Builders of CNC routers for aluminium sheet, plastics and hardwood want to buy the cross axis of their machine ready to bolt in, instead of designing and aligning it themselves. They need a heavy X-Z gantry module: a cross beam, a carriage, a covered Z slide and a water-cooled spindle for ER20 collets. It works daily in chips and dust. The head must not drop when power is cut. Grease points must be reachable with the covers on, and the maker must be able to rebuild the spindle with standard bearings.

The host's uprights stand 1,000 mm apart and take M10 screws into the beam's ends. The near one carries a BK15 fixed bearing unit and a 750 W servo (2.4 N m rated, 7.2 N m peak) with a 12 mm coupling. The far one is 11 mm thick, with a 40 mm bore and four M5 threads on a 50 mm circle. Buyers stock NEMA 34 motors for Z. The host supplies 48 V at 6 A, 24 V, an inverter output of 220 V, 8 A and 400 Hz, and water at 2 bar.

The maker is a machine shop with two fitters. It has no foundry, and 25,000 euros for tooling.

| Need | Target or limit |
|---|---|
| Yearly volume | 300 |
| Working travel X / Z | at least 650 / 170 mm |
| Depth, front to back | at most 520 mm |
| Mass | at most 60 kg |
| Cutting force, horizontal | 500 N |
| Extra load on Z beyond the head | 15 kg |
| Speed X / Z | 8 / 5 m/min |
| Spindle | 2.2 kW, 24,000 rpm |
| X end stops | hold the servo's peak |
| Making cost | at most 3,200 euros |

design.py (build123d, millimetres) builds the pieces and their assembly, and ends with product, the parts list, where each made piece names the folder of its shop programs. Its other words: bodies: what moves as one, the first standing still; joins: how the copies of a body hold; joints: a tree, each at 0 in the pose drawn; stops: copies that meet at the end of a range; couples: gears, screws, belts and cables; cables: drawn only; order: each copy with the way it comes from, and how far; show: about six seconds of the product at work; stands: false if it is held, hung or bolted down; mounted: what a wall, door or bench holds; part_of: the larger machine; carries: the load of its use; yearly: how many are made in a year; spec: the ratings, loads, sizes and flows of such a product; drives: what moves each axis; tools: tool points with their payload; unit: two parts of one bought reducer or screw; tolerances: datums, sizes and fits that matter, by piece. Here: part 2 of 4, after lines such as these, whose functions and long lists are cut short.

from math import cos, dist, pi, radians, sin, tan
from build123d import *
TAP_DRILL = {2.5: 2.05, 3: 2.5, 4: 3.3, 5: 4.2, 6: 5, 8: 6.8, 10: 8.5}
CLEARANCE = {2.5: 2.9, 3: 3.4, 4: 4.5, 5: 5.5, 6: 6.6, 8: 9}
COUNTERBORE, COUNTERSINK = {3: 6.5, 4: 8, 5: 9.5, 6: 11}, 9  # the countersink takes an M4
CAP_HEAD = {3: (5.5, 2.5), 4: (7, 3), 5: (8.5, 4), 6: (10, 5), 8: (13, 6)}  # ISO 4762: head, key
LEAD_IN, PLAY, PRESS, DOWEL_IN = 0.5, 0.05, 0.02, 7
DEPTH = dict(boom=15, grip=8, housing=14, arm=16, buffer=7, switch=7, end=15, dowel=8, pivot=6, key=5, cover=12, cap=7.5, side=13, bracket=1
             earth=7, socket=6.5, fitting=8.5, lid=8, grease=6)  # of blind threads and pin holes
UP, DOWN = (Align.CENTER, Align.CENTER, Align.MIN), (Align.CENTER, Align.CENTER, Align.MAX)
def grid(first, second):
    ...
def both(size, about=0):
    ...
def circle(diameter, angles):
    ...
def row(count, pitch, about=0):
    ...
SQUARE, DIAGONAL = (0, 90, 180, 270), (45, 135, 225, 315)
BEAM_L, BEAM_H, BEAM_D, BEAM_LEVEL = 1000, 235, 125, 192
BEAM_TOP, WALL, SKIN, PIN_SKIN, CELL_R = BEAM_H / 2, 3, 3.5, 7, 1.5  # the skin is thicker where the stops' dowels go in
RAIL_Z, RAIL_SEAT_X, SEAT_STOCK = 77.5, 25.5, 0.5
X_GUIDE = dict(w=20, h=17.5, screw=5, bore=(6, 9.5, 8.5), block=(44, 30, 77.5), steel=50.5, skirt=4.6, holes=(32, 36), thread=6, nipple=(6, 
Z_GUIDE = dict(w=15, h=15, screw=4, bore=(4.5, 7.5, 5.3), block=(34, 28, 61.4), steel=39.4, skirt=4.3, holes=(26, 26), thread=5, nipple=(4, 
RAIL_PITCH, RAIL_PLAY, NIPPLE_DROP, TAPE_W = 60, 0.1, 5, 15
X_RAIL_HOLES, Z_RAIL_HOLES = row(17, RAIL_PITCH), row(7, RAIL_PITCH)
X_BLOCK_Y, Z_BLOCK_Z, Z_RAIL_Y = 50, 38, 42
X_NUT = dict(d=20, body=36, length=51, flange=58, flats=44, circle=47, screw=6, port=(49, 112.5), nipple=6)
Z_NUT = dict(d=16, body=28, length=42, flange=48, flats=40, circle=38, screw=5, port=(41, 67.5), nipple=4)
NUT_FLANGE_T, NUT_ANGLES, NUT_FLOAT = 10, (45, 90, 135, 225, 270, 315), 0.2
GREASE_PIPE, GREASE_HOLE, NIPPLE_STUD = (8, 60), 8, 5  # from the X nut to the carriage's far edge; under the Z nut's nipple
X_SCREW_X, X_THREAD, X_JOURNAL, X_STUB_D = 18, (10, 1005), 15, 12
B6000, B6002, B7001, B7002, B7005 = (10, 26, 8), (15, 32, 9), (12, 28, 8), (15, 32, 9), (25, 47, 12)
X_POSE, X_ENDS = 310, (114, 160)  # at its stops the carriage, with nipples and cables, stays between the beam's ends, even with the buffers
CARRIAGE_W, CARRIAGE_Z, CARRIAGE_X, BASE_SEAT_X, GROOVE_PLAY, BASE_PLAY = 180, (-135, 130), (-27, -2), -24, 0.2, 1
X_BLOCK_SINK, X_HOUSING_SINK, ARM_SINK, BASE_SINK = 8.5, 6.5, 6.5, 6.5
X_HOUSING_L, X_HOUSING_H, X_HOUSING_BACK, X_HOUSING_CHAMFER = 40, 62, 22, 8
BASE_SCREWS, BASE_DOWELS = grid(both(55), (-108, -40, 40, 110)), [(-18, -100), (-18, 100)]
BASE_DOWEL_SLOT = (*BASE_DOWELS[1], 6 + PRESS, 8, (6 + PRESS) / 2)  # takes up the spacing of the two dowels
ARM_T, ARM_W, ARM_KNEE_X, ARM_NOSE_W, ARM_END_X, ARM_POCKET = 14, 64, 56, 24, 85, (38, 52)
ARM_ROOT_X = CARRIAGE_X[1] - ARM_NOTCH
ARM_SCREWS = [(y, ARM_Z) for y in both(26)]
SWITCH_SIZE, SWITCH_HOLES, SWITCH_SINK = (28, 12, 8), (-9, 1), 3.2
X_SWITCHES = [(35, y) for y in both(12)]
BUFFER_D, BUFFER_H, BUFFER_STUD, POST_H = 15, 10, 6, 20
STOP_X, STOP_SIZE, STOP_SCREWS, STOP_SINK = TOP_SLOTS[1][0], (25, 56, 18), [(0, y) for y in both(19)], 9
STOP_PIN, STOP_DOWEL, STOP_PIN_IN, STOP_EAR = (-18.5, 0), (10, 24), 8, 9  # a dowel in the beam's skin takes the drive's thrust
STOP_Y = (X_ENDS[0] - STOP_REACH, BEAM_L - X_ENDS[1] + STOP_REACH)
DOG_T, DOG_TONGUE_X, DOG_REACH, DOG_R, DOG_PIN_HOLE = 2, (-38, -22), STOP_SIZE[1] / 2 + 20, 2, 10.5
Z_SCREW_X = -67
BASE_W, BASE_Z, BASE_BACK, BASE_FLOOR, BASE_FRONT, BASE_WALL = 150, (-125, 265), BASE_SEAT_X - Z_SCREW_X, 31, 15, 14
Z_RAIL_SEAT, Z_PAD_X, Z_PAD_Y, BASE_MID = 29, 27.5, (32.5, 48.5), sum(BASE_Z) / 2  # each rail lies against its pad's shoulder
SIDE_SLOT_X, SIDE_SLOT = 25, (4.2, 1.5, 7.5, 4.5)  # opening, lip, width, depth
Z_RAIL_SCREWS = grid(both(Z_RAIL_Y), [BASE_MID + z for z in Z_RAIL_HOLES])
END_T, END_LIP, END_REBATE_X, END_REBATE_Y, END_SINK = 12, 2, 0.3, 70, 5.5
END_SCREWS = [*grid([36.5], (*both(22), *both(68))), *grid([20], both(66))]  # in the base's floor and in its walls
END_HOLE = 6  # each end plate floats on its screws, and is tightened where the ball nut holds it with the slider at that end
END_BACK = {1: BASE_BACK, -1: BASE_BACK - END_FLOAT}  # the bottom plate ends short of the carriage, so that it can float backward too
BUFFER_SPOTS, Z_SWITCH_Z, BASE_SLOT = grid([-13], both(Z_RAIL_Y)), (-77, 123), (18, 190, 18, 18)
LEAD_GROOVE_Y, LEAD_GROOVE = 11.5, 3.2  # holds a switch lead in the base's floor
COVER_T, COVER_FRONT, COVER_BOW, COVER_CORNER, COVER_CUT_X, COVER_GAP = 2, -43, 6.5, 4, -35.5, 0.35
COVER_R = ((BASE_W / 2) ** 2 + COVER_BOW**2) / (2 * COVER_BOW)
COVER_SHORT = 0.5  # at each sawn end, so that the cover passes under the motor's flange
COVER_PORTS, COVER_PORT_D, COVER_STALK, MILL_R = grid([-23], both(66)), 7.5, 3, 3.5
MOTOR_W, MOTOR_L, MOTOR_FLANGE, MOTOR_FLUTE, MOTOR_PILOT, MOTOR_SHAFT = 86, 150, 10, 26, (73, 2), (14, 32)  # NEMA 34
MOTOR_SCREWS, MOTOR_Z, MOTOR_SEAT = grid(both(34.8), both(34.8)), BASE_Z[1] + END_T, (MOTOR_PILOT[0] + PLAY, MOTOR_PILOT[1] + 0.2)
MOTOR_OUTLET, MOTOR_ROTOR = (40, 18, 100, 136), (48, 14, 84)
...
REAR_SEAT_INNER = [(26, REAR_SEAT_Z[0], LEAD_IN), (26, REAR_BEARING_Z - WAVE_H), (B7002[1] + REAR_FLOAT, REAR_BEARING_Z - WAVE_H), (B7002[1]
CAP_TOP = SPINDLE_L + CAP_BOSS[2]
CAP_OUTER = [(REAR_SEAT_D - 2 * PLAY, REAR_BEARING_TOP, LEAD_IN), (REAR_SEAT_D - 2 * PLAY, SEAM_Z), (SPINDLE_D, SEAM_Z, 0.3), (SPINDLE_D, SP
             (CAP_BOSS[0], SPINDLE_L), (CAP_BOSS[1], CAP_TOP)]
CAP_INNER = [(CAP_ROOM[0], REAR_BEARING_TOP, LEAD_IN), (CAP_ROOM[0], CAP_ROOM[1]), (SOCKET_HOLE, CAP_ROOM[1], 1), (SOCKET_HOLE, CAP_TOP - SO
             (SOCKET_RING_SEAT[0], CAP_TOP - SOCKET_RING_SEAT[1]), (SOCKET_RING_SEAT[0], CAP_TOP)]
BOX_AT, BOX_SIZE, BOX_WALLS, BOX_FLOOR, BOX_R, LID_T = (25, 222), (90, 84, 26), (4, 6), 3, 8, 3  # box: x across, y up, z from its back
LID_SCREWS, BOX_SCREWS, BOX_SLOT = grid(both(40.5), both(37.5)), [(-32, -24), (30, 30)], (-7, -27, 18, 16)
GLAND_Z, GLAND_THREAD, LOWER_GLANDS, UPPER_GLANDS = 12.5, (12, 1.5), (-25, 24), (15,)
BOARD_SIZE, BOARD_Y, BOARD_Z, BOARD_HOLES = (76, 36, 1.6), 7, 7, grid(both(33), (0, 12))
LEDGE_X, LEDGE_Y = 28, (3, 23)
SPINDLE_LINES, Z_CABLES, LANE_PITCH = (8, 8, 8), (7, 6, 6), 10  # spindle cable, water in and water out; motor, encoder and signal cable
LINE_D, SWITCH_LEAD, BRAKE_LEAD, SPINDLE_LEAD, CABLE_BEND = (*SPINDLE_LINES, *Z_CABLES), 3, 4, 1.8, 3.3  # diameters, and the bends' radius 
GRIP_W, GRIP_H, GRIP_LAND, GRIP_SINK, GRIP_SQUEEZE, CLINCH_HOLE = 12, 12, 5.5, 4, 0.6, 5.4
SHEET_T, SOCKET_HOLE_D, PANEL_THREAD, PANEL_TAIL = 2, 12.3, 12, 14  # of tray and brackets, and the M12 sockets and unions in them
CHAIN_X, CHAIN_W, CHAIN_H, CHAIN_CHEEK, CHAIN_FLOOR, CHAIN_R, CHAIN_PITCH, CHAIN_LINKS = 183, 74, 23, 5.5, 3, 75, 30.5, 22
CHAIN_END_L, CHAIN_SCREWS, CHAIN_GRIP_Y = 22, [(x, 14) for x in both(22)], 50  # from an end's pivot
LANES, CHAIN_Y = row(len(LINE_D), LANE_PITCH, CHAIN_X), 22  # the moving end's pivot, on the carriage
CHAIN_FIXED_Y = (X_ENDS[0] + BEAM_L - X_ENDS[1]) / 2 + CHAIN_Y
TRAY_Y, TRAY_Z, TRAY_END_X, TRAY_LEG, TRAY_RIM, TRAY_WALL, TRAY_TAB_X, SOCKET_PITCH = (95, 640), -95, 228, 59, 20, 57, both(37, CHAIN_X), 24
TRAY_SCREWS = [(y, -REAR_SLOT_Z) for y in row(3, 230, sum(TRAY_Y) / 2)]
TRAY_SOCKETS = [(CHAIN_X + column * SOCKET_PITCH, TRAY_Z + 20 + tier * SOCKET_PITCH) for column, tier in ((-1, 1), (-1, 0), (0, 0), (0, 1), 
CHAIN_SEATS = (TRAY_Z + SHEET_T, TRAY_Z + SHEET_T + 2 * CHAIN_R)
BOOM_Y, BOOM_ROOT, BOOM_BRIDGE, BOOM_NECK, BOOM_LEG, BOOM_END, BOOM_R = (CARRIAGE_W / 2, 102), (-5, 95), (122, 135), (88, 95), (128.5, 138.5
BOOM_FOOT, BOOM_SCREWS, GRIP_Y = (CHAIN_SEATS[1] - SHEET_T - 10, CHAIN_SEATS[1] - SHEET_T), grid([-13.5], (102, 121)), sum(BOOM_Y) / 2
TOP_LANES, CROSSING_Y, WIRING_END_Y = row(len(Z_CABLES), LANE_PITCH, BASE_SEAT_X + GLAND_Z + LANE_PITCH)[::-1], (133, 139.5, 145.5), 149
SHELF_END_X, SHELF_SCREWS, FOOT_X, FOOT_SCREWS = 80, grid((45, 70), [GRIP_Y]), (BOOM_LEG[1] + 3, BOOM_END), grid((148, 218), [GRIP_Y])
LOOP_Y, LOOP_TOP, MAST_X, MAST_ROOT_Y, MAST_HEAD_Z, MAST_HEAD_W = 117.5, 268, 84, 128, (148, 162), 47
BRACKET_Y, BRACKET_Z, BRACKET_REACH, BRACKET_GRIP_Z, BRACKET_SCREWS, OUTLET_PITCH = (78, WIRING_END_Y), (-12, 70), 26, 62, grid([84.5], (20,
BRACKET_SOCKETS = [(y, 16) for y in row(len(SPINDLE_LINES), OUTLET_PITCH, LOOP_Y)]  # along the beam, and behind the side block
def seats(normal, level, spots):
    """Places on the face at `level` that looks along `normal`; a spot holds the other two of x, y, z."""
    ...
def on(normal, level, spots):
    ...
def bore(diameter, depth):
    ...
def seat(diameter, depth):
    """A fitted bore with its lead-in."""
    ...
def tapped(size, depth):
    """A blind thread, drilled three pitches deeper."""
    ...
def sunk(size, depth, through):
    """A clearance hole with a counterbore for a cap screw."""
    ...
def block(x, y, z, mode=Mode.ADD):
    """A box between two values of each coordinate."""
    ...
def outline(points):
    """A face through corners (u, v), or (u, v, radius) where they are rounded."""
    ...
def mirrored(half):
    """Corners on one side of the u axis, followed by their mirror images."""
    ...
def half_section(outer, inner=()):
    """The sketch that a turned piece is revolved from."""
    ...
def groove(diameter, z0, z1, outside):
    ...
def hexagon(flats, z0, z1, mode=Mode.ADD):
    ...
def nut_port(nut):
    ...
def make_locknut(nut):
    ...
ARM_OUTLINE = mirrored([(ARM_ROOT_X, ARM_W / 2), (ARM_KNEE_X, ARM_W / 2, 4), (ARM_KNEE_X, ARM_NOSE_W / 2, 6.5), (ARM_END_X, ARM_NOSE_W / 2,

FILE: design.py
ARM_POCKET_OUTLINE = mirrored([(CARRIAGE_X[1] - 10, ARM_POCKET[0] / 2 + 1), (ARM_POCKET[1], ARM_POCKET[0] / 2 + 1, 4.5)])
X_SWITCH_SCREWS = [(x + u, y) for x, y in X_SWITCHES for u in SWITCH_HOLES]


def make_striker_arm():
    with BuildPart() as arm:
        extrude(outline(ARM_OUTLINE), ARM_T / 2, both=True)
        extrude(Pos(0, 0, ARM_T / 2) * outline(ARM_POCKET_OUTLINE), -SWITCH_SIZE[2], mode=Mode.SUBTRACT)
        with on("+Z", ARM_T / 2, X_SWITCH_SCREWS):
            bore(3, ARM_T)
        with on("-X", ARM_ROOT_X, [(y, 0) for y, _ in ARM_SCREWS]):
            tapped(6, DEPTH["arm"])
        with Locations(*seats("-Y", -ARM_NOSE_W / 2, [(STOP_X, 0)]), *seats("+Y", ARM_NOSE_W / 2, [(STOP_X, 0)])):
            tapped(4, DEPTH["buffer"])
    return arm.part


STOP_OUTLINE = mirrored([(STOP_PIN[0] - STOP_EAR, STOP_EAR, 4), (-STOP_SIZE[0] / 2, STOP_EAR, 6.5), *((x, STOP_SIZE[1] / 2, 2) for x in both(STOP_SIZE[0] / 2))])
DOG_OUTLINE = [(DOG_TONGUE_X[0], -STOP_SIZE[1] / 2, DOG_R), (STOP_SIZE[0] / 2, -STOP_SIZE[1] / 2, DOG_R), (STOP_SIZE[0] / 2, STOP_SIZE[1] / 2, DOG_R),
               (DOG_TONGUE_X[1], STOP_SIZE[1] / 2, DOG_R), (DOG_TONGUE_X[1], DOG_REACH, DOG_R), (DOG_TONGUE_X[0], DOG_REACH, DOG_R)]


def make_x_stop():
    with BuildPart() as stop:
        extrude(outline(STOP_OUTLINE), STOP_SIZE[2])
        with on("+Z", STOP_SIZE[2], STOP_SCREWS):
            sunk(6, STOP_SINK, STOP_SIZE[2])
        with on("+Z", STOP_SIZE[2], [STOP_PIN]):
            bore(STOP_DOWEL[0] - PRESS, STOP_SIZE[2])
    return stop.part


def make_x_dog():
    with BuildPart() as dog:
        extrude(outline(DOG_OUTLINE), DOG_T)
        with on("+Z", DOG_T, STOP_SCREWS):
            bore(CLEARANCE[6], DOG_T)
        with on("+Z", DOG_T, [STOP_PIN]):
            bore(DOG_PIN_HOLE, DOG_T)
    return dog.part


def make_buffer():
    with BuildPart() as buffer:
        revolve(half_section([(4, -BUFFER_STUD, 0.4), (4, 0), (BUFFER_D, 0), (BUFFER_D, BUFFER_H, 1.5)]), Axis.Z)
    return buffer.part


POST_OUTER = [(BUFFER_D, 0, 0.3), (BUFFER_D, POST_H, 0.3)]


def make_buffer_post():
    """It hangs on a stud in the top plate, and holds a buffer at the end of the slider's travel."""
    with BuildPart() as post:
        revolve(half_section(POST_OUTER), Axis.Z)
        Hole(4 / 2)
    return post.part


def make_switch():
    """A flat inductive switch; it senses upward at its +x end, and its lead leaves at -x."""
    with BuildPart() as switch:
        Box(*SWITCH_SIZE, align=UP)
        fillet(switch.edges().filter_by(Axis.Z), 2)
        with on("+Z", SWITCH_SIZE[2], grid(SWITCH_HOLES, [0])):
            sunk(3, SWITCH_SINK, SWITCH_SIZE[2])
    return switch.part


# ================================================================ Z slide
def base_section(stock=0):
    """The extruded section; `stock` is what the die leaves on the rail seats."""
    side, (opening, lip, width, depth), shoulder = BASE_W / 2, SIDE_SLOT, Z_RAIL_Y - Z_GUIDE["w"] / 2 + stock
    pad, lead, seat_x = Z_PAD_Y, both(LEAD_GROOVE / 2, LEAD_GROOVE_Y), Z_RAIL_SEAT - stock
    return outline(mirrored([
        (BASE_BACK, side, 0.5), (SIDE_SLOT_X + opening / 2, side, 0.4), (SIDE_SLOT_X + opening / 2, side - lip), (SIDE_SLOT_X + width / 2, side - lip, 0.4),
        (SIDE_SLOT_X + width / 2, side - depth, 0.5), (SIDE_SLOT_X - width / 2, side - depth, 0.5), (SIDE_SLOT_X - width / 2, side - lip, 0.4), (SIDE_SLOT_X - opening / 2, side - lip),
        (SIDE_SLOT_X - opening / 2, side, 0.4), (BASE_FRONT, side, 1), (BASE_FRONT, side - BASE_WALL, 1), (BASE_FLOOR, side - BASE_WALL, 0.4), (BASE_FLOOR, pad[1], 0.5),
        (seat_x, pad[1]), (seat_x, shoulder), (Z_PAD_X, shoulder), (Z_PAD_X, pad[0], 0.5), (BASE_FLOOR, pad[0], 1),
        (BASE_FLOOR, lead[1], 0.4), (BASE_FLOOR + LEAD_GROOVE, lead[1], 1), (BASE_FLOOR + LEAD_GROOVE, lead[0], 1), (BASE_FLOOR, lead[0], 0.4)]))


def slot_outline(u, v, width, length, radius=3.5):
    return [(u + a * width / 2, v + b * length / 2, radius) for a, b in ((-1, -1), (1, -1), (1, 1), (-1, 1))]


Z_SWITCH_SCREWS = [(0, z - u) for z in Z_SWITCH_Z for u in SWITCH_HOLES]
BASE_BOX_SCREWS = [(BOX_AT[0] + u, BOX_AT[1] + v) for u, v in BOX_SCREWS]


def make_z_base():
    floor = BASE_BACK - BASE_FLOOR
    with BuildPart() as base:
        extrude(Pos(0, 0, BASE_Z[0]) * base_section(), BASE_Z[1] - BASE_Z[0])
        with on("-X", BASE_FLOOR, BASE_SCREWS):
            sunk(6, BASE_SINK, floor)
        with on("-X", BASE_FLOOR, BASE_DOWELS[:1]):
            bore(6 + PRESS, floor)
        with BuildSketch(Plane.YZ.offset(BASE_FLOOR)):
            with Locations(BASE_DOWEL_SLOT[:2]):
                SlotOverall(BASE_DOWEL_SLOT[3], BASE_DOWEL_SLOT[2], rotation=90)
        extrude(amount=floor, mode=Mode.SUBTRACT)
        with on("-X", Z_RAIL_SEAT, Z_RAIL_SCREWS):
            bore(4, BASE_BACK - Z_RAIL_SEAT)
        with on("-X", BASE_FLOOR, Z_SWITCH_SCREWS):
            tapped(3, DEPTH["switch"])
        with on("-X", BASE_FLOOR, BASE_BOX_SCREWS):
            bore(4, floor)
        extrude(Plane.YZ.offset(BASE_FLOOR) * outline(slot_outline(*BASE_SLOT)), floor, mode=Mode.SUBTRACT)
        for way, z in zip(("-Z", "+Z"), BASE_Z):
            with on(way, z, END_SCREWS):
                tapped(5, DEPTH["end"])
    return base.part


def bowed(inset, half_width, back, corner):
    """The plan of what lies `inset` inside the cover's bowed front."""
    with BuildSketch() as plan:
        with Locations((COVER_FRONT + COVER_R, 0)):
            Circle(COVER_R - inset)
        with Locations((back, 0)):
            Rectangle(COVER_R, 2 * half_width, align=(Align.MAX, Align.CENTER), mode=Mode.INTERSECT)
        fillet(plan.vertices().sort_by(Axis.X)[:2], corner)
    return plan.sketch


def end_plate_plan(way):
    return bowed(COVER_T + COVER_GAP, BASE_W / 2, END_BACK[way], 2)


END_REBATE = [(COVER_FRONT, END_REBATE_Y), (END_REBATE_X, END_REBATE_Y, MILL_R), (END_REBATE_X, BASE_W), (COVER_FRONT, BASE_W)]


def end_plate(way):
    """What both end plates share. The face on z = 0 lies on the base; way is 1 at the top and -1 at the bottom."""
    outside, inside = ("+Z", "-Z")[::way]
    extrude(end_plate_plan(way), way * END_T)
    for side in (1, -1):  # the cover's flanges lie under a lip
        extrude(outline([(x, side * y, *r) for x, y, *r in END_REBATE]), way * (END_T - END_LIP), mode=Mode.SUBTRACT)
    with on(outside, way * END_T, END_SCREWS):
        bore(END_HOLE, END_T)
        bore(COUNTERBORE[5], END_SINK)
    with on(outside, way * END_T, COVER_PORTS):
        CounterSinkHole(CLEARANCE[4] / 2, COUNTERSINK / 2, END_T, 90)
    with on(inside, 0, BUFFER_SPOTS):
        tapped(4, DEPTH["buffer"])


def make_z_top_plate():
    with BuildPart() as plate:
        end_plate(1)
        with on("-Z", 0, [(0, 0)]):
            seat(STOOL_PILOT[0], END_T)
        with on("+Z", END_T, [(0, 0)]):
            seat(*MOTOR_SEAT)
        with on("+Z", END_T, STOOL_SCREWS):
            sunk(5, STOOL_SINK, END_T)
        with on("+Z", END_T, MOTOR_SCREWS):
            bore(6, END_T)
    return plate.part


def make_z_bottom_plate():
    with BuildPart() as plate:
        end_plate(-1)
        with on("+Z", 0, [(0, 0)]):
            seat(B6000[1], END_T)
        with on("+Z", 0, nut_port(Z_NUT)):  # with the slider down, a needle nozzle reaches the ball nut's nipple
            bore(GREASE_HOLE, END_T)
    return plate.part


def cover_section():
    with BuildSketch() as section:
        add(bowed(0, BASE_W / 2, 0, COVER_CORNER))
        add(bowed(COVER_T, BASE_W / 2 - COVER_T, 1, COVER_CORNER - COVER_T), mode=Mode.SUBTRACT)
        fillet(section.vertices().group_by(Axis.X)[-1], 0.5)
        for x, y in COVER_PORTS:  # screw ports, open toward the middle
            with Locations(Location((x, y), 90 if y > 0 else -90)):
                Circle(COVER_PORT_D / 2)
                Rectangle(BASE_W / 2 - abs(y) - COVER_T / 2, COVER_STALK, align=(Align.MIN, Align.CENTER))
                Circle(TAP_DRILL[4] / 2, mode=Mode.SUBTRACT)
                Rectangle(COVER_PORT_D, TAP_DRILL[4] / 2, align=(Align.MAX, Align.CENTER), mode=Mode.SUBTRACT)
    return section.sketch


BASE_HALF, COVER_PORT_CUT = BASE_Z[1] - BASE_MID, COVER_PORTS[0][0] - COVER_PORT_D / 2 - 1
COVER_END, COVER_FLANGE_END, COVER_PORT_END = BASE_HALF + END_T - COVER_SHORT, BASE_HALF + END_T - END_LIP - COVER_GAP, BASE_HALF - PLAY


def make_z_cover():
    with BuildPart() as cover:
        extrude(cover_section(), COVER_END, both=True)
        for way, side in (("-Z", -1), ("+Z", 1)):
            block((COVER_CUT_X, 1), both(BASE_W), (side * COVER_FLANGE_END, side * COVER_END), Mode.SUBTRACT)
            extrude(Plane.YZ * outline(slot_outline(0, side * (COVER_PORT_END + END_T), BASE_W - 2 * COVER_T, 2 * END_T, MILL_R)), COVER_PORT_CUT, mode=Mode.SUBTRACT)
            with on(way, side * COVER_PORT_END, COVER_PORTS):
                bore(4, DEPTH["cover"])
    return cover.part


def make_z_bearing_housing():
    with BuildPart() as housing:
        revolve(half_section(STOOL_OUTER, STOOL_INNER), Axis.Z)
        extrude(Plane.YZ * outline(slot_outline(0, *STOOL_WINDOW)), -STOOL_D, mode=Mode.SUBTRACT)  # reaches the coupling's screws
        with on("-X", -STOOL_D / 2, [(0, SET_SCREW_Z)]):
            bore(KEY_HOLE, STOOL_D / 4)
        with on("+Z", BASE_Z[1], STOOL_SCREWS):
            bore(5, STOOL_FLANGE[1])
        with on("-Z", STOOL_Z, Z_CAP_SCREWS):
            tapped(3, DEPTH["cap"])
    return housing.part


def make_z_bearing_cap():
    with BuildPart() as cap:
        revolve(half_section(Z_CAP_OUTER, Z_CAP_INNER), Axis.Z)
        with on("+Z", Z_CAP_T, Z_CAP_SCREWS):
            bore(CLEARANCE[3], Z_CAP_T)
    return cap.part


def make_z_collar():
    with BuildPart() as collar:
        revolve(half_section(Z_COLLAR_OUTER, Z_COLLAR_INNER), Axis.Z)
    return collar.part


def make_ring(inside, outside, height):
    with BuildPart() as ring:
        Cylinder(outside / 2, height, align=UP)
        Hole(inside / 2)
    return ring.part


def make_lip_seal():
    shaft, outside, height = Z_SEAL
    with BuildPart() as seal:
        revolve(half_section([(outside + 0.1, 0, 0.3), (outside + 0.1, height, 0.3)], [(shaft + 2, 0), (shaft, height / 2), (shaft + 2, height)]), Axis.Z)
    return seal.part


def jaw(start, sweep_angle, z0, z1):
    section = half_section([(COUPLING_D, z0), (COUPLING_D, z1)], [(MOTOR_SHAFT[0] + 2, z0), (MOTOR_SHAFT[0] + 2, z1)])
    revolve(Rot(0, 0, start) * section, Axis.Z, sweep_angle)


def make_coupling_hub(shaft, turn):
    """A clamp hub under z = 0, with its two jaws above; the slit lies on +y."""
    x, y = HUB_SCREW
    with BuildPart() as hub:
        Cylinder(COUPLING_D / 2, HUB_L, align=DOWN)
        Hole(shaft / 2)
        for angle in (0, 180):
            jaw(angle + turn - 25, 50, 0, JAW_GAP - 1)
        block(both(0.5), (0, COUPLING_D), (-HUB_L, 0), Mode.SUBTRACT)
        with on("-X", -x, [(y, -HUB_L / 2)]):
            CounterBoreHole(CLEARANCE[3] / 2, 3, 0, x)
            bore(3, COUPLING_D)
            Cylinder(3, COUPLING_D, align=UP, mode=Mode.SUBTRACT)
    return hub.part


def make_coupling_spider():
    with BuildPart() as spider:
        revolve(half_section([(MOTOR_SHAFT[0] + 2, 0), (MOTOR_SHAFT[0] + 2, JAW_GAP)], [(10.5, 0), (10.5, JAW_GAP)]), Axis.Z)
        for angle in SQUARE:
            jaw(angle - 20, 40, 0, JAW_GAP)
    return spider.part


def make_motor():
    """Its flange stands on z = 0."""
    half, (outlet_w, outlet_t, *outlet_z), (rotor_d, *rotor_z) = MOTOR_W / 2, MOTOR_OUTLET, MOTOR_ROTOR
    flute = [(half, MOTOR_FLUTE, 5), (MOTOR_FLUTE, MOTOR_FLUTE, 9), (MOTOR_FLUTE, half, 5)]
    with BuildPart() as motor:
        extrude(outline(slot_outline(0, 0, MOTOR_W, MOTOR_W, 6)), MOTOR_FLANGE)
        extrude(outline(mirrored([*flute, *((-x, y, r) for x, y, r in flute[::-1])])), MOTOR_L)
        Cylinder(MOTOR_PILOT[0] / 2, MOTOR_PILOT[1], align=DOWN)
        block(both(outlet_w / 2), (half, half + outlet_t), outlet_z)  # cable outlet
        with on("+Z", MOTOR_FLANGE, MOTOR_SCREWS):
            bore(CLEARANCE[6], MOTOR_FLANGE)
        revolve(half_section(motor_rotor_outline(2 * PLAY)), Axis.Z, mode=Mode.SUBTRACT)
    return motor.part


def motor_rotor_outline(play=0):
    (shaft, reach), (d, z0, z1) = MOTOR_SHAFT, MOTOR_ROTOR
    return [(shaft + play, -reach, LEAD_IN), (shaft + play, z0 - play), (d + 4 * play, z0 - play), (d + 4 * play, z1 + play), (shaft + play, z1 + play), (shaft + play, MOTOR_L - 15 + play)]


def make_motor_rotor():
    with BuildPart() as rotor:
        revolve(half_section(motor_rotor_outline()), Axis.Z)
    return rotor.part


# ================================================================ slider and head
def make_z_slider():
    thickness = SLIDER_BACK - SLIDER_FRONT
    with BuildPart() as slider:
        extrude(outline(mirrored([(CHANNEL_X, CHANNEL_W / 2), (WING_BACK, CHANNEL_W / 2), (WING_BACK, WING_W / 2), (WING_X, WING_W / 2),
                                  (WING_X, SLIDER_W / 2), (SLIDER_FRONT, SLIDER_W / 2)])), SLIDER_L / 2, both=True)
        block((SLIDER_BACK, WING_BACK), Z_BLOCK_SEAT, both(SLIDER_L / 2), Mode.SUBTRACT)
        with on("-X", SLIDER_FRONT, Z_BLOCK_SCREWS):
            sunk(4, Z_BLOCK_SINK, thickness)
        with on("-X", SLIDER_FRONT, [(y, Z_HOUSING_Z + z) for y, z in Z_HOUSING_SCREWS]):
            sunk(5, Z_HOUSING_SINK, CHANNEL_X - SLIDER_FRONT)
        with on("-X", WING_X, grid(both(WING_Y), WING_SCREW_Z)):
            bore(CLEARANCE[5], WING_BACK - WING_X)
        with on("-X", WING_X, grid(both(WING_Y), WING_DOWEL_Z)):
            bore(5 + PRESS, WING_BACK - WING_X)
    return slider.part


def make_side_block():
    """Its foot passes behind the cover's flange to the slider's wing."""
    foot = SIDE_BACK - WING_BACK
    with BuildPart() as side:
        extrude(outline([(SIDE_BACK, SIDE_FOOT_Y), (SIDE_BACK, HEAD_W / 2), (PLATE_X[1], HEAD_W / 2), (PLATE_X[1], SIDE_INNER_Y), (WING_BACK, SIDE_INNER_Y),
                         (WING_BACK, SIDE_FOOT_Y)]), SLIDER_L / 2, both=True)
        with on("-X", WING_BACK, grid([WING_Y], WING_SCREW_Z)):
            bore(5, foot)
        with on("-X", WING_BACK, grid([WING_Y], WING_DOWEL_Z)):
            bore(5 - PRESS, foot)
        with on("-X", PLATE_X[1], [spot for spot in PLATE_SCREWS if spot[0] > 0]):
            tapped(6, DEPTH["side"])
        with on("-X", PLATE_X[1], PLATE_DOWELS[1:]):
            bore(5 - PRESS, DEPTH["dowel"])
        with on("+X", SIDE_BACK, BRACKET_SCREWS):
            tapped(5, DEPTH["bracket"])
    return side.part


PLATE_Z = (SLIDER_L / 2 - PLATE_H, SLIDER_L / 2)
PLATE_CLAMP_SCREWS, PLATE_CLAMP_DOWELS = ([(y, CLAMP_Z + z) for y, z in spots] for spots in (CLAMP_SCREWS, CLAMP_DOWELS))


def make_spindle_plate():
    thickness = PLATE_X[1] - PLATE_X[0]
    with BuildPart() as plate:
        block(PLATE_X, both(HEAD_W / 2), PLATE_Z)
        block((PLATE_X[1] - PLATE_RELIEF[1], PLATE_X[1]), both(PLATE_RELIEF[0] / 2), PLATE_Z, Mode.SUBTRACT)  # clears the cover's bow
        with on("-X", PLATE_X[0], PLATE_SCREWS):
            sunk(6, PLATE_SINK, thickness)
        with on("-X", PLATE_X[0], PLATE_CLAMP_SCREWS):
            bore(8, thickness)
        with on("-X", PLATE_X[0], PLATE_CLAMP_DOWELS):
            bore(5 - PRESS, DEPTH["dowel"])
        with on("+X", PLATE_X[1], PLATE_DOWELS[:1]):
            bore(5 + PRESS, DEPTH["dowel"])
        with BuildSketch(Plane.YZ.offset(PLATE_X[1])):
            with Locations(DOWEL_SLOT[:2]):
                SlotOverall(*DOWEL_SLOT[2:4])
        extrude(amount=-DEPTH["dowel"], mode=Mode.SUBTRACT)
    return plate.part


CLAMP_BACK = PLATE_X[0] - SPINDLE_X


def clamp_section(stock=0):
    """The extruded section; `stock` is what the die leaves under the foot and in the bore."""
    foot_w, foot_t = CLAMP_FOOT
    with BuildSketch() as section:
        Circle(CLAMP_R)
        add(outline(mirrored([(CLAMP_STEP_X, CLAMP_W / 2, 0.5), (CLAMP_BACK - foot_t, CLAMP_W / 2, 0.5), (CLAMP_BACK - foot_t, foot_w / 2, 0.5), (CLAMP_BACK + stock, foot_w / 2)])))
        Circle(SPINDLE_D / 2 - stock, mode=Mode.SUBTRACT)
    return section.sketch


def make_clamp():
    with BuildPart() as clamp:
        extrude(clamp_section(), CLAMP_H / 2, both=True)
        with on("+Z", CLAMP_H / 2, [(0, 0)]):
            seat(SPINDLE_D, CLAMP_H)
        with on("-X", CLAMP_BACK - CLAMP_FOOT[1], CLAMP_SCREWS):
            bore(CLEARANCE[8], CLAMP_FOOT[1])
        with on("+X", CLAMP_BACK, CLAMP_DOWELS):
            bore(5 + PRESS, DEPTH["pivot"])
        with on("-X", CLAMP_STEP_X, PINCH_SCREWS):
            CounterBoreHole(CLEARANCE[6] / 2, COUNTERBORE[6] / 2, PINCH_SINK, -CLAMP_STEP_X)
        with on("-X", 0, PINCH_SCREWS):
            tapped(6, DEPTH["pinch"])
        block(both(SLIT / 2), (0, CLAMP_W), both(CLAMP_H), Mode.SUBTRACT)  # on the far side
    return clamp.part

# ================================================================ spindle
def make_spindle_shell():
    with BuildPart() as shell:
        revolve(half_section(SHELL_OUTER, SHELL_INNER), Axis.Z)
    return shell.part


def make_water_jacket():
    with BuildPart() as jacket:
        revolve(half_section(JACKET_OUTER, JACKET_INNER), Axis.Z)
        for diameter, z0, z1 in JACKET_GROOVES:
            groove(diameter, z0, z1, JACKET_D)
        with BuildSketch(Plane.YZ.offset(BAFFLE_X)):  # keyway for the baffle between the two ports; its ends reach into the lands
            with Locations((0, sum(WATER_Z) / 2)):
                SlotOverall(BAFFLE_L + BAFFLE_PLAY, BAFFLE_W + BAFFLE_PLAY, rotation=90)
        extrude(amount=JACKET_D / 2 - BAFFLE_X, mode=Mode.SUBTRACT)
        with on("+Z", SEAM_Z, WATER_PORTS):
            bore(WATER_BORE, WATER_BORE_L)
            bore(*PORT_RING_SEAT)
        with on("+Z", SEAM_Z, CAP_DOWEL):
            bore(CAP_DOWEL_SIZE[0] - PRESS, DEPTH["key"])
        with Locations(*seats("+Z", SEAM_Z, CAP_SCREWS), *seats("-Z", JACKET_Z, SEAT_SCREWS)):
            tapped(4, DEPTH["spindle"])
    return jacket.part


def make_baffle():
    with BuildPart() as baffle:
        with BuildSketch():
            SlotOverall(BAFFLE_L, BAFFLE_W)
        extrude(amount=BAFFLE_W)
    return baffle.part


def make_front_seat():
    with BuildPart() as body:
        revolve(half_section(FRONT_SEAT_OUTER, FRONT_SEAT_INNER), Axis.Z)
        with on("-Z", 0, SEAT_SCREWS):
            sunk(4, SEAT_SINK, JACKET_Z)
        with on("-Z", 0, NOSE_SCREWS):
            tapped(4, DEPTH["spindle"])
    return body.part


def make_nose_cover():
    with BuildPart() as cover:
        revolve(half_section(NOSE_OUTER, NOSE_INNER), Axis.Z)
        with on("-Z", -NOSE_T, NOSE_SCREWS):
            sunk(4, NOSE_SINK, NOSE_T)
    return cover.part


def make_rear_seat():
    with BuildPart() as body:
        revolve(half_section(REAR_SEAT_OUTER, REAR_SEAT_INNER), Axis.Z)
        with on("+Z", REAR_SEAT_Z[1], [LEAD_HOLE[0]]):
            bore(LEAD_HOLE[1], REAR_SEAT_Z[1] - REAR_SEAT_Z[0])
        with on("+Z", REAR_SEAT_Z[1], [EARTH_SCREW, *GUARD_SCREWS]):
            tapped(3, DEPTH["earth"])
    return body.part


def make_lead_guard():
    """A cup over the shaft's end and its nut, which keeps the leads off them; it stands on two ears, clear of the floating ring."""
    (length, width, height), foot, rim, ceiling = GUARD_EAR, REAR_SEAT_Z[1], REAR_BEARING_TOP + GUARD_CLEAR, SHAFT_TOP + GUARD_CLEAR
    with BuildPart() as guard:
        with BuildSketch(Plane.XY.offset(foot)):
            SlotOverall(length, width, rotation=45)
        extrude(amount=height)
        revolve(half_section([(GUARD_D, foot), (GUARD_D, ceiling + GUARD_WALL, 1)]), Axis.Z)
        with on("-Z", foot, [(0, 0)]):
            bore(B7002[1] + GUARD_CLEAR, rim - foot)
            bore(GUARD_D - 2 * GUARD_WALL, ceiling - foot)
        with on("-Z", foot, GUARD_SCREWS):
            bore(CLEARANCE[3], height)
    return guard.part


def make_earth_lug():
    """A flag terminal with a toothed ring; its barrel stands upright beside the screw."""
    with BuildPart() as lug:
        with BuildSketch():
            Circle(3)
            Rectangle(LUG_REACH, 3, align=(Align.MIN, Align.CENTER))
            Circle(1.6, mode=Mode.SUBTRACT)
        extrude(amount=LUG_T)
        with Locations((LUG_REACH, 0)):
            Cylinder(1.6, LUG_H, align=UP)
    return lug.part


def make_ring_lug():
    """A straight terminal with a toothed ring; its barrel lies toward -x."""
    near, far = CAP_LUG_BARREL
    with BuildPart() as lug:
        with BuildSketch():
            Circle(3)
            Rectangle(far, 3, align=(Align.MAX, Align.CENTER))
            Circle(1.6, mode=Mode.SUBTRACT)
        extrude(amount=LUG_T)
        with on("-X", -near, [(0, LUG_BARREL_Z)]):
            Cylinder(1.6, far - near, align=UP)
    return lug.part


def make_spindle_cap():
    thread, pitch, _ = FITTING_THREAD
    with BuildPart() as cap:
        revolve(half_section(CAP_OUTER, CAP_INNER), Axis.Z)
        with on("+Z", SPINDLE_L, CAP_SCREWS):
            sunk(4, CAP_SINK, SPINDLE_L - SEAM_Z)
        with on("+Z", SPINDLE_L, WATER_PORTS):
            bore(thread, DEPTH["fitting"])
            bore(thread - pitch, DEPTH["fitting"] + 3 * pitch)
            bore(WATER_BORE, SPINDLE_L - SEAM_Z)
        with on("-Z", SEAM_Z, CAP_DOWEL):
            bore(CAP_DOWEL_HOLE, DEPTH["key"])
        with on("-Z", CAP_ROOM[1], CAP_EARTH_SCREW):
            tapped(3, DEPTH["earth"])
        with on("+Z", CAP_TOP, SOCKET_SCREWS):
            tapped(2.5, DEPTH["socket"])
    return cap.part


NECK_FLAT_Z = (NECK_Z[0] + 3, NECK_Z[0] + 12)


def make_spindle_shaft():
    with BuildPart() as shaft:
        revolve(half_section(SHAFT_OUTER, SHAFT_INNER), Axis.Z)
        for diameter, z0, z1 in SHAFT_RELIEFS:
            groove(diameter, z0, z1, ER_THREAD[0])
        for side in (1, -1):  # spanner flats
            block((side * NECK_FLATS / 2, side * NECK_D), both(NECK_D), NECK_FLAT_Z, Mode.SUBTRACT)
    return shaft.part


def make_balance_ring():
    """One at each end of the rotor. Rotor and rings are skimmed on the shaft, and the rings are spot-drilled until it runs within G2.5."""
    with BuildPart() as ring:
        revolve(half_section(BALANCE_OUTER, BALANCE_INNER), Axis.Z)
    return ring.part


def make_front_locknut():
    """It covers the shaft's thread. Its flange slings dust off, and with the nose cover it makes a labyrinth of three narrow gaps."""
    with BuildPart() as nut:
        revolve(half_section(SLINGER_OUTER, [(ER_THREAD[0], 0), (ER_THREAD[0], SLINGER_L)]), Axis.Z)
        with on("+Z", SLINGER_L, SPANNER_HOLES):
            bore(*SPANNER_HOLE)
    return nut.part


def make_rear_locknut():
    return make_locknut(REAR_LOCKNUT)


def make_stator():
    inside, outside, overhang = WINDING
    z0, z1 = STATOR_Z
    with BuildPart() as stator:
        revolve(half_section([(outside, z0 - overhang, 2), (outside, z0), (STATOR[1], z0), (STATOR[1], z1), (outside, z1), (outside, z1 + overhang, 2)],
                             [(inside, z0 - overhang, 2), (inside, z0), (STATOR[0], z0), (STATOR[0], z1), (inside, z1), (inside, z1 + overhang, 2)]), Axis.Z)
    return stator.part


def make_o_ring(inside, cord):
    with BuildPart() as ring:
        Torus((inside + cord) / 2, cord / 2)
    return ring.part


COLLET_FACE = [(15, COLLET_NUT_Z[0] + 1), (19.6, COLLET_NUT_Z[0] + 5)]  # the 30 degree cone that the nut presses on; it can draw the collet 4 further, which closes it by 1.1


def make_collet():
    top = COLLET_FACE[0][1] + COLLET_L
    with BuildPart() as collet:
        revolve(half_section([*COLLET_FACE, (17.5, COLLET_FACE[1][1] + 0.7), (17.5, SHAFT_NOSE_Z), (ER_MOUTH, SHAFT_NOSE_Z), (ER_MOUTH - 2 * (top - SHAFT_NOSE_Z) * tan(radians(ER_TAPER)), top)],
                             [(CUTTER_D, COLLET_FACE[0][1]), (CUTTER_D, top)]), Axis.Z)
        for angle, z in ((0, top - 4), (45, COLLET_FACE[0][1] + 4)):  # slits from both ends
            with Locations(*(Pos(0, 0, z) * Rot(0, 0, angle + turn) for turn in (0, 90))):
                Box(ER_THREAD[0], 0.4, 2 * COLLET_L, align=UP if angle else DOWN, mode=Mode.SUBTRACT)
    return collet.part


def make_collet_nut():
    (z0, z1), (flats, height) = COLLET_NUT_Z, COLLET_NUT_HEX
    with BuildPart() as nut:
        hexagon(flats, z0, z0 + height)
        extrude(nut.faces().sort_by(Axis.Z)[-1], z1 - z0, taper=-35)  # the flats run out on a slope
        revolve(half_section([(COLLET_NUT_D, z0, 1.5), (COLLET_NUT_D, z1, 1)], [(COLLET_FACE[0][0], z0), *COLLET_FACE, (ER_THREAD[0], COLLET_FACE[1][1]), (ER_THREAD[0], z1)]),
                Axis.Z, mode=Mode.INTERSECT)
    return nut.part


def make_cutter():
    """A single straight flute, with a relieved end."""
    z0, z1 = CUTTER_Z
    with BuildPart() as cutter:
        revolve(half_section([(CUTTER_D, z0), (CUTTER_D, z1, 0.4)], [(0, z0 + 0.4), (0, z1)]), Axis.Z)
        block((0, CUTTER_D), (0, CUTTER_D), (z0, z0 + 15), Mode.SUBTRACT)
    return cutter.part


def make_spindle_socket():
    d, height = SOCKET_BARREL
    with BuildPart() as socket:
        extrude(outline(slot_outline(0, 0, SOCKET_W, SOCKET_W, 2)), SOCKET_T)
        chamfer(socket.edges().group_by(Axis.Z)[-1], LEAD_IN)
        Cylinder(d / 2, height, align=UP)
        Cylinder(SOCKET_HOLE / 2 - 0.2, SOCKET_TAIL, align=DOWN)
        for z in row(4, 1.5, height - 4):  # the thread for the plug's ring
            groove(d - 1, z, z + 0.6, d)
        with on("+Z", height, [(0, 0)]):
            bore(d - 3.5, 7)
        with on("+Z", height - 7, SOCKET_PINS):
            Cylinder(1, 6.5, align=UP)
        with on("+Z", SOCKET_T, SOCKET_SCREWS):
            bore(CLEARANCE[2.5], SOCKET_T)
    return socket.part


def make_hose_fitting():
    """With its cap nut, for a hose of 8 x 5."""
    thread, _, depth = FITTING_THREAD
    with BuildPart() as fitting:
        hexagon(13, 0, 5.5)
        hexagon(13, 7, 20)
        revolve(half_section([(15, 0), (15, 5.5, 0.8), (12, 5.5), (12, 7), (15, 8.8), (15, 14.5), (14, 16.5), (12, 18.6), (9.5, 20)]), Axis.Z, mode=Mode.INTERSECT)
        revolve(half_section([(thread, -depth, LEAD_IN), (thread, 0), (10, 0), (10, 8)]), Axis.Z)
        Hole(WATER_BORE / 2)
        revolve(half_section([(8.2, 11), (8.2, 20)], [(5.4, 11), (5.4, 20)]), Axis.Z, mode=Mode.SUBTRACT)
    return fitting.part


# ================================================================ wiring
BOX_OUTLINE = slot_outline(0, 0, *BOX_SIZE[:2], 4)
BOX_ROOM = slot_outline(0, 0, *(s - 2 * w for s, w in zip(BOX_SIZE, BOX_WALLS)), BOX_R)
BOARD_OUTLINE = slot_outline(0, 0, *BOARD_SIZE[:2], 1)
BOARD_SCREWS = [(u, BOARD_Y + v) for u, v in BOARD_HOLES]
ROOM_X, ROOM_Y = BOX_ROOM[2][:2]
WELL_SIDE = [(ROOM_X, -ROOM_Y, BOX_R), (ROOM_X, LEDGE_Y[0], 4.5), (LEDGE_X, LEDGE_Y[0], 3), (LEDGE_X, LEDGE_Y[1], 3), (ROOM_X, LEDGE_Y[1], 4.5), (ROOM_X, ROOM_Y, BOX_R)]
BOX_WELL = [*WELL_SIDE, *((-u, v, r) for u, v, r in WELL_SIDE[::-1])]


def make_junction_box():
    depth = BOX_SIZE[2]
    with BuildPart() as box:
        extrude(outline(BOX_OUTLINE), depth)
        extrude(Pos(0, 0, BOARD_Z) * outline(BOX_ROOM), depth, mode=Mode.SUBTRACT)
        extrude(Pos(0, 0, BOX_FLOOR) * outline(BOX_WELL), depth, mode=Mode.SUBTRACT)  # room under the board, between its two ledges
        extrude(outline(slot_outline(*BOX_SLOT)), BOX_FLOOR, mode=Mode.SUBTRACT)
        with on("+Z", BOX_FLOOR, BOX_SCREWS):
            bore(CLEARANCE[4], BOX_FLOOR)
        with on("+Z", BOARD_Z, BOARD_SCREWS):
            bore(3, BOARD_Z)
        with on("+Z", depth, LID_SCREWS):
            tapped(3, DEPTH["lid"])
        with Locations(*seats("-Y", -BOX_SIZE[1] / 2, grid(LOWER_GLANDS, [GLAND_Z])), *seats("+Y", BOX_SIZE[1] / 2, grid(UPPER_GLANDS, [GLAND_Z]))):
            bore(GLAND_THREAD[0], BOX_WALLS[1])
    return box.part


def make_box_lid():
    with BuildPart() as lid:
        extrude(outline(BOX_OUTLINE), LID_T)
        with on("+Z", LID_T, LID_SCREWS):
            bore(CLEARANCE[3], LID_T)
    return lid.part


def make_junction_board():
    with BuildPart() as board:
        extrude(outline(BOARD_OUTLINE), BOARD_SIZE[2])
        with on("+Z", BOARD_SIZE[2], BOARD_HOLES):
            bore(3.2, BOARD_SIZE[2])
    return board.part


def make_gland():
    with BuildPart() as gland:
        revolve(half_section([(GLAND_THREAD[0], -8), (GLAND_THREAD[0], 5.5), (16.8, 5.5), (16.8, 17), (GLAND_THREAD[0], 22)]), Axis.Z)
        hexagon(15, 0, 3.5)
        Hole(3.3)
    return gland.part


def grip_grooves(lines):
    return [(both(d / 2, x), d - GRIP_SQUEEZE) for x, d in zip(row(len(lines), LANE_PITCH), lines)]


def grip_screws(grooves, middle=0, along=0):
    return grid(both(max(abs(side) for sides, _ in grooves for side in sides) + GRIP_LAND, middle), [along])


def grip_length(grooves):
    return 2 * grip_screws(grooves)[1][0] + GRIP_W


CABLE_GROOVES, CHAIN_GROOVES, LOOP_GROOVES = grip_grooves(Z_CABLES), grip_grooves(LINE_D), [(both(sum(SPINDLE_LINES) / 2), SPINDLE_LINES[0] - GRIP_SQUEEZE)]


def make_grip(grooves):
    """It stands on z = 0 over its lines."""
    with BuildPart() as grip:
        Box(grip_length(grooves), GRIP_W, GRIP_H, align=UP)
        for sides, depth in grooves:
            block(sides, both(GRIP_W), (0, depth), Mode.SUBTRACT)
        with on("+Z", GRIP_H, grip_screws(grooves)):
            sunk(4, GRIP_SINK, GRIP_H)
    return grip.part


def make_cable_grip():
    return make_grip(CABLE_GROOVES)


def make_chain_grip():
    return make_grip(CHAIN_GROOVES)


def make_loop_grip():
    return make_grip(LOOP_GROOVES)


def chain_nuts(pivot_y):
    """The clinch nuts for one end of the chain and for the grip behind it."""
    return [*((CHAIN_X + x, pivot_y + y) for x, y in CHAIN_SCREWS), *grip_screws(CHAIN_GROOVES, CHAIN_X, pivot_y + CHAIN_GRIP_Y)]


TOP_GRIP_SCREWS, TRAY_NUTS, FOOT_NUTS = grip_screws(CABLE_GROOVES, TOP_LANES[1], GRIP_Y), chain_nuts(CHAIN_FIXED_Y), chain_nuts(CHAIN_Y)
MAST_NUTS, BRACKET_NUTS = (grip_screws(LOOP_GROOVES, LOOP_Y, z) for z in (sum(MAST_HEAD_Z) / 2, BRACKET_GRIP_Z))
BOOM_OUTLINE = [(CARRIAGE_X[0], BOOM_ROOT[1], 2), (*BOOM_ROOT, 2), (BOOM_ROOT[0], BOOM_BRIDGE[0], BOOM_R), (BOOM_NECK[0], BOOM_BRIDGE[0], BOOM_R), (BOOM_NECK[0], 108.5, BOOM_R),
                (BOOM_LEG[0], 73, BOOM_R), (BOOM_LEG[0], BOOM_FOOT[0], BOOM_R), (BOOM_END, BOOM_FOOT[0], 2), (BOOM_END, BOOM_FOOT[1], 2), (BOOM_LEG[1], BOOM_FOOT[1], 2),
                (BOOM_LEG[1], 77, BOOM_R), (BOOM_NECK[1], 113, BOOM_R), (BOOM_NECK[1], BOOM_BRIDGE[1], BOOM_R), (CARRIAGE_X[0], BOOM_BRIDGE[1], 2)]


def make_cable_boom():
    """From the carriage's far edge across the beam, and down along its chamfer to a foot over the tray."""
    width = BOOM_Y[1] - BOOM_Y[0]
    with BuildPart() as boom:
        extrude(Plane.XZ.offset(-BOOM_Y[1]) * outline(BOOM_OUTLINE), width)
        with on("+Y", BOOM_Y[1], BOOM_SCREWS):
            bore(CLEARANCE[6], width)
        with on("+Z", BOOM_BRIDGE[1], TOP_GRIP_SCREWS + SHELF_SCREWS):
            tapped(4, DEPTH["grip"])
        with on("+Z", BOOM_FOOT[1], FOOT_SCREWS):
            bore(4, BOOM_FOOT[1] - BOOM_FOOT[0])
    return boom.part


def flange(start, corner, level, top):
    """The section of a sheet that lies on `level` from `start`, and is bent up to `top` with its outside at `corner`."""
    t = SHEET_T if corner > start else -SHEET_T
    return outline([(start, level), (corner, level, 2 * SHEET_T), (corner, top), (corner - t, top), (corner - t, level + SHEET_T, SHEET_T), (start, level + SHEET_T)])


SHELF_PLAN = [(CARRIAGE_X[0], BOOM_Y[0], 2), (SHELF_END_X, BOOM_Y[0]), (SHELF_END_X, WIRING_END_Y, 2), (CARRIAGE_X[0], WIRING_END_Y, 2)]
MAST_HEAD_Y = both(MAST_HEAD_W / 2, LOOP_Y)
MAST_HEAD = [(BOOM_Y[0], MAST_HEAD_Z[0]), (MAST_HEAD_Y[1], MAST_HEAD_Z[0], 2), (MAST_HEAD_Y[1], MAST_HEAD_Z[1], 2), (BOOM_Y[0], MAST_HEAD_Z[1], 2)]


def make_boom_shelf():
    """It carries the Z axis's cables across the beam, and its mast holds the spindle's loop."""
    level = BOOM_BRIDGE[1]
    with BuildPart() as shelf:
        extrude(Pos(0, 0, level) * outline(SHELF_PLAN), SHEET_T)
        extrude(Plane.XZ.offset(-MAST_ROOT_Y) * flange(SHELF_END_X, MAST_X + SHEET_T, level, MAST_HEAD_Z[0]), MAST_ROOT_Y - BOOM_Y[0])
        extrude(Plane.YZ.offset(MAST_X) * outline(MAST_HEAD), SHEET_T)
        with on("-Z", level, TOP_GRIP_SCREWS + SHELF_SCREWS):
            bore(CLEARANCE[4], SHEET_T)
        with on("-X", MAST_X, MAST_NUTS):
            bore(CLINCH_HOLE, SHEET_T)
    return shelf.part


FOOT_PLAN = [(x, y, 3) for x, y in ((FOOT_X[0], CHAIN_Y), (FOOT_X[1], CHAIN_Y), (FOOT_X[1], WIRING_END_Y), (FOOT_X[0], WIRING_END_Y))]


def make_foot_plate():
    with BuildPart() as plate:
        extrude(outline(FOOT_PLAN), SHEET_T)
        with on("+Z", SHEET_T, FOOT_SCREWS):
            bore(CLEARANCE[4], SHEET_T)
        with on("+Z", SHEET_T, FOOT_NUTS):
            bore(CLINCH_HOLE, SHEET_T)
    return plate.part


def make_line_bracket():
    """It lies on z = 0, with x along the beam and y up. The spindle's lines end in its ledge."""
    with BuildPart() as bracket:
        extrude(Plane.YZ.offset(BRACKET_Y[0]) * flange(BRACKET_Z[1], BRACKET_Z[0], 0, BRACKET_REACH), BRACKET_Y[1] - BRACKET_Y[0])
        with on("-Z", 0, BRACKET_SCREWS):
            bore(CLEARANCE[5], SHEET_T)
        with on("-Z", 0, BRACKET_NUTS):
            bore(CLINCH_HOLE, SHEET_T)
        with on("-Y", BRACKET_Z[0], BRACKET_SOCKETS):
            bore(SOCKET_HOLE_D, SHEET_T)
    return bracket.part


TRAY_WALL_Y = TRAY_Y[1] + 2 * SHEET_T


def make_cable_tray():
    """The chain's lower run lies in it."""
    with BuildPart() as tray:
        for corner, height in ((BEAM_D, TRAY_LEG), (TRAY_END_X, TRAY_RIM)):
            extrude(Plane.XZ.offset(-TRAY_Y[1]) * flange(CHAIN_X, corner, TRAY_Z, TRAY_Z + height), TRAY_Y[1] - TRAY_Y[0])
        extrude(Plane.YZ.offset(TRAY_TAB_X[0]) * flange(TRAY_Y[1], TRAY_WALL_Y + SHEET_T, TRAY_Z, TRAY_Z + TRAY_WALL), TRAY_TAB_X[1] - TRAY_TAB_X[0])
        with on("-X", BEAM_D, TRAY_SCREWS):
            bore(CLEARANCE[6], SHEET_T)
        with on("-Z", TRAY_Z, TRAY_NUTS):
            bore(CLINCH_HOLE, SHEET_T)
        with on("-Y", TRAY_WALL_Y, TRAY_SOCKETS):
            bore(SOCKET_HOLE_D, SHEET_T)
    return tray.part


def make_chain_end():
    """An end bracket of the chain. It stands on z = 0, and the links leave toward -y from its pivot on y = 0."""
    half = CHAIN_H / 2
    with BuildPart() as end:
        extrude(Plane.YZ * outline([(-half, 0, half - 1), (CHAIN_END_L, 0), (CHAIN_END_L, CHAIN_H, half - 1), (-half, CHAIN_H, half - 1)]), CHAIN_W / 2, both=True)
        block(both(CHAIN_W / 2 - CHAIN_CHEEK), both(CHAIN_END_L), (CHAIN_FLOOR, CHAIN_H), Mode.SUBTRACT)
        block(both(CHAIN_W / 2 - CHAIN_CHEEK), (-half, 0), (0, CHAIN_H), Mode.SUBTRACT)
        with on("+Z", CHAIN_FLOOR, CHAIN_SCREWS):
            bore(CLEARANCE[4], CHAIN_FLOOR)
    return end.part


def make_panel_socket(pins, outlet=False):
    """An M12 socket; its collar bears on z = 0 and its thread passes through the wall to its nut. An outlet has sleeves in place of pins."""
    with BuildPart() as socket:
        revolve(half_section([(10, -PANEL_TAIL), (10, -4), (PANEL_THREAD, -4), (PANEL_THREAD, 16, LEAD_IN)]), Axis.Z)
        hexagon(16, -4, 0)
        contacts = circle(6, range(0, 360, 360 // pins))
        if outlet:
            with on("+Z", 16, contacts):
                bore(1.5, 8)
        else:
            with on("+Z", 16, [(0, 0)]):
                bore(9, 8)
            with on("+Z", 8, contacts):
                Cylinder(0.3 if pins > 4 else 0.5, 6, align=UP)
    return socket.part


def make_hose_union():
    """It stands like a socket, with a cap nut on its own hose and a bare spigot for the next."""
    with BuildPart() as union:
        revolve(half_section([(PANEL_THREAD, -PANEL_TAIL, 1), (PANEL_THREAD, 16, LEAD_IN), (5.4, 16), (5.4, 22, 0.3)]), Axis.Z)
        hexagon(16, -4, 0)
        hexagon(14, 1 - PANEL_TAIL, -5)
        Hole(WATER_BORE / 2)
    return union.part


# ================================================================ fasteners
def make_screw(kind, size, length):
    """The origin is under the head, or on top of a countersunk one."""
    head, key = CAP_HEAD.get(size, (0, 2))
    crown = {"ISO4762": [(size, 0), (head, 0), (head, size, size / 10)],
             "ISO7380": [(size, 0), (1.9 * size, 0), (1.9 * size, 0.1 * size), (1.5 * size, 0.35 * size), (0.8 * size, 0.55 * size)],
             "ISO7045": [(size, 0), (2 * size, 0), (2 * size, 0.4 * size), (1.2 * size, 0.84 * size)],
             "ISO10642": [(size, -0.62 * size), (2.24 * size, 0)]}[kind]
    top = crown[-1][1]
    with BuildPart() as screw:
        revolve(half_section([(size, -length, 0.12 * size), *crown]), Axis.Z)
        hexagon(key if kind == "ISO4762" else 0.62 * size, top - 0.5 * size, top, Mode.SUBTRACT)
    return screw.part


def make_dowel(size, length):
    with BuildPart() as dowel:
        revolve(half_section([(size, 0, size / 10), (size, length, size / 10)]), Axis.Z)
    return dowel.part


def make_set_screw(size, length):
    with BuildPart() as screw:
        revolve(half_section([(size, -length, 0.12 * size), (size, 0)]), Axis.Z)
        hexagon(size / 2, -size / 2, 0, Mode.SUBTRACT)
    return screw.part


def make_fine_nut(flats, height, set_screw=0):
    """M12 x 1; a set screw goes into the flat on +y."""
    with BuildPart() as nut:
        hexagon(flats, 0, height)
        revolve(half_section([(flats + 3, 0, 1.5), (flats + 3, height, 1.5)], [(12, 0), (12, height)]), Axis.Z, mode=Mode.INTERSECT)
        if set_screw:
            with on("+Y", flats / 2, [(0, height / 2)]):
                bore(set_screw, flats / 2)
    return nut.part


def make_clinch_nut():
    with BuildPart() as nut:
        revolve(half_section([(CLINCH_HOLE, -0.9), (CLINCH_HOLE, 0), (7.9, 0), (7.9, 2)], [(4, -0.9), (4, 2)]), Axis.Z)
    return nut.part


# ================================================================ where things stand
FLIP = Rot(180, 0, 0)
BEAM = Pos(0, 0, BEAM_LEVEL)
CARRIAGE = BEAM * Pos(0, X_POSE, 0)
Z_AXIS = CARRIAGE * Pos(Z_SCREW_X, 0, 0)
SLIDER = Z_AXIS * Pos(0, 0, SLIDER_POSE)
CLAMP = SLIDER * Pos(SPINDLE_X, 0, CLAMP_Z)
SPINDLE = SLIDER * Pos(SPINDLE_X, 0, SPINDLE_Z) * Rot(0, 0, SPINDLE_TURN)
X_AXIS = BEAM * Pos(X_SCREW_X, 0, 0) * Rot(-90, 0, 0)
X_HOUSING = X_AXIS * Pos(0, 0, X_POSE) * FLIP
Z_HOUSING = SLIDER * Pos(0, 0, Z_HOUSING_Z)
BOX = CARRIAGE * Plane.YZ.offset(BASE_SEAT_X).location * Pos(*BOX_AT)
BOARD = BOX * Pos(0, BOARD_Y, BOARD_Z)
ALONG_BEAM = {way: Plane(origin=(0, 0, 0), x_dir=(-1, 0, 0), z_dir=(0, way, 0)).location for way in (1, -1)}
X_RAILS = [BEAM * Pos(RAIL_SEAT_X, BEAM_L / 2, z) * ALONG_BEAM[1] for z in both(RAIL_Z)]
X_BLOCKS = [CARRIAGE * Pos(RAIL_SEAT_X, way * X_BLOCK_Y, z) * ALONG_BEAM[way] for z in both(RAIL_Z) for way in (-1, 1)]
X_NIPPLES = [place * Pos(X_GUIDE["block"][1] - NIPPLE_DROP, 0, X_GUIDE["block"][2] / 2) * Rot(0, 0, turn) for place, turn in zip(X_BLOCKS, (0, -90, 180, -90))]  # the far two face the front
Z_RAILS = [Z_AXIS * Pos(Z_RAIL_SEAT, y, BASE_MID) * Rot(0, 0, 180) for y in both(Z_RAIL_Y)]
Z_BLOCKS = [SLIDER * Pos(Z_RAIL_SEAT, y, z) * Rot(0, 0, 180) * Rot(180 * (z < 0), 0, 0) for y, z in grid(both(Z_RAIL_Y), both(Z_BLOCK_Z))]
# the Z nipples look out past the side blocks, through the gaps between cover and base
Z_NIPPLES = [place * Pos(Z_GUIDE["block"][1] - NIPPLE_DROP, 0, Z_GUIDE["block"][2] / 2) * Rot(0, 0, turn) for place, turn in zip(Z_BLOCKS, (180, 0, 0, 180))]
RAIL_SPOTS = grid([BEAM_L / 2 + y for y in X_RAIL_HOLES], both(RAIL_Z))
STOPS = [BEAM * Pos(STOP_X, y, -BEAM_TOP) for y in STOP_Y]
HUBS = [Z_AXIS * Pos(0, 0, Z_STUB_END), Z_AXIS * Pos(0, 0, Z_STUB_END + JAW_GAP) * FLIP]
GLANDS = [BOX * place for place in (*seats("-Y", -BOX_SIZE[1] / 2, grid(LOWER_GLANDS, [GLAND_Z])), *seats("+Y", BOX_SIZE[1] / 2, grid(UPPER_GLANDS, [GLAND_Z])))]

X_PORT, Z_PORT = (housing * seats("-Z", -length / 2 - NUT_FLANGE_T, nut_port(nut))[0] for housing, length, nut in ((X_HOUSING, X_HOUSING_L, X_NUT), (Z_HOUSING, Z_HOUSING_L, Z_NUT)))
X_NUT_NIPPLE = Plane((X_PORT * Pos(0, 0, GREASE_PIPE[1])).position, (0, 0, -1), (0, 1, 0)).location  # it faces the front
CAP_LUG = SPINDLE * Pos(*CAP_EARTH_SCREW[0], CAP_ROOM[1]) * Rot(0, 0, CAP_EARTH_ANGLE) * FLIP
BRACKET = SLIDER * Plane.YZ.offset(SIDE_BACK).location
CHAIN_ENDS = [BEAM * Pos(CHAIN_X, CHAIN_FIXED_Y, CHAIN_SEATS[0]), CARRIAGE * Pos(CHAIN_X, CHAIN_Y, CHAIN_SEATS[1])]
CHAIN_GRIPS = [end * Pos(0, CHAIN_GRIP_Y, 0) for end in CHAIN_ENDS]
LOOP_GRIPS = [CARRIAGE * Plane.YZ.offset(MAST_X + SHEET_T).location * Pos(LOOP_Y, MAST_NUTS[0][1]), BRACKET * Pos(LOOP_Y, BRACKET_GRIP_Z, SHEET_T)]
TOP_GRIP = CARRIAGE * Pos(TOP_LANES[1], GRIP_Y, BOOM_BRIDGE[1] + SHEET_T) * Rot(0, 0, 180)
SOCKETS = [BEAM * place for place in seats("+Y", TRAY_WALL_Y, TRAY_SOCKETS)]
OUTLETS = [BRACKET * place for place in seats("-Y", BRACKET_Z[0] + SHEET_T, BRACKET_SOCKETS)]


def at(frame, normal, level, spots):
    return [frame * place for place in seats(normal, level, spots)]


def stack(frame, *levels):
    return [frame * Pos(0, 0, z) for z in levels]


def on_grips(grooves, *grips):
    return [place for grip in grips for place in at(grip, "+Z", GRIP_H - GRIP_SINK, grip_screws(grooves))]
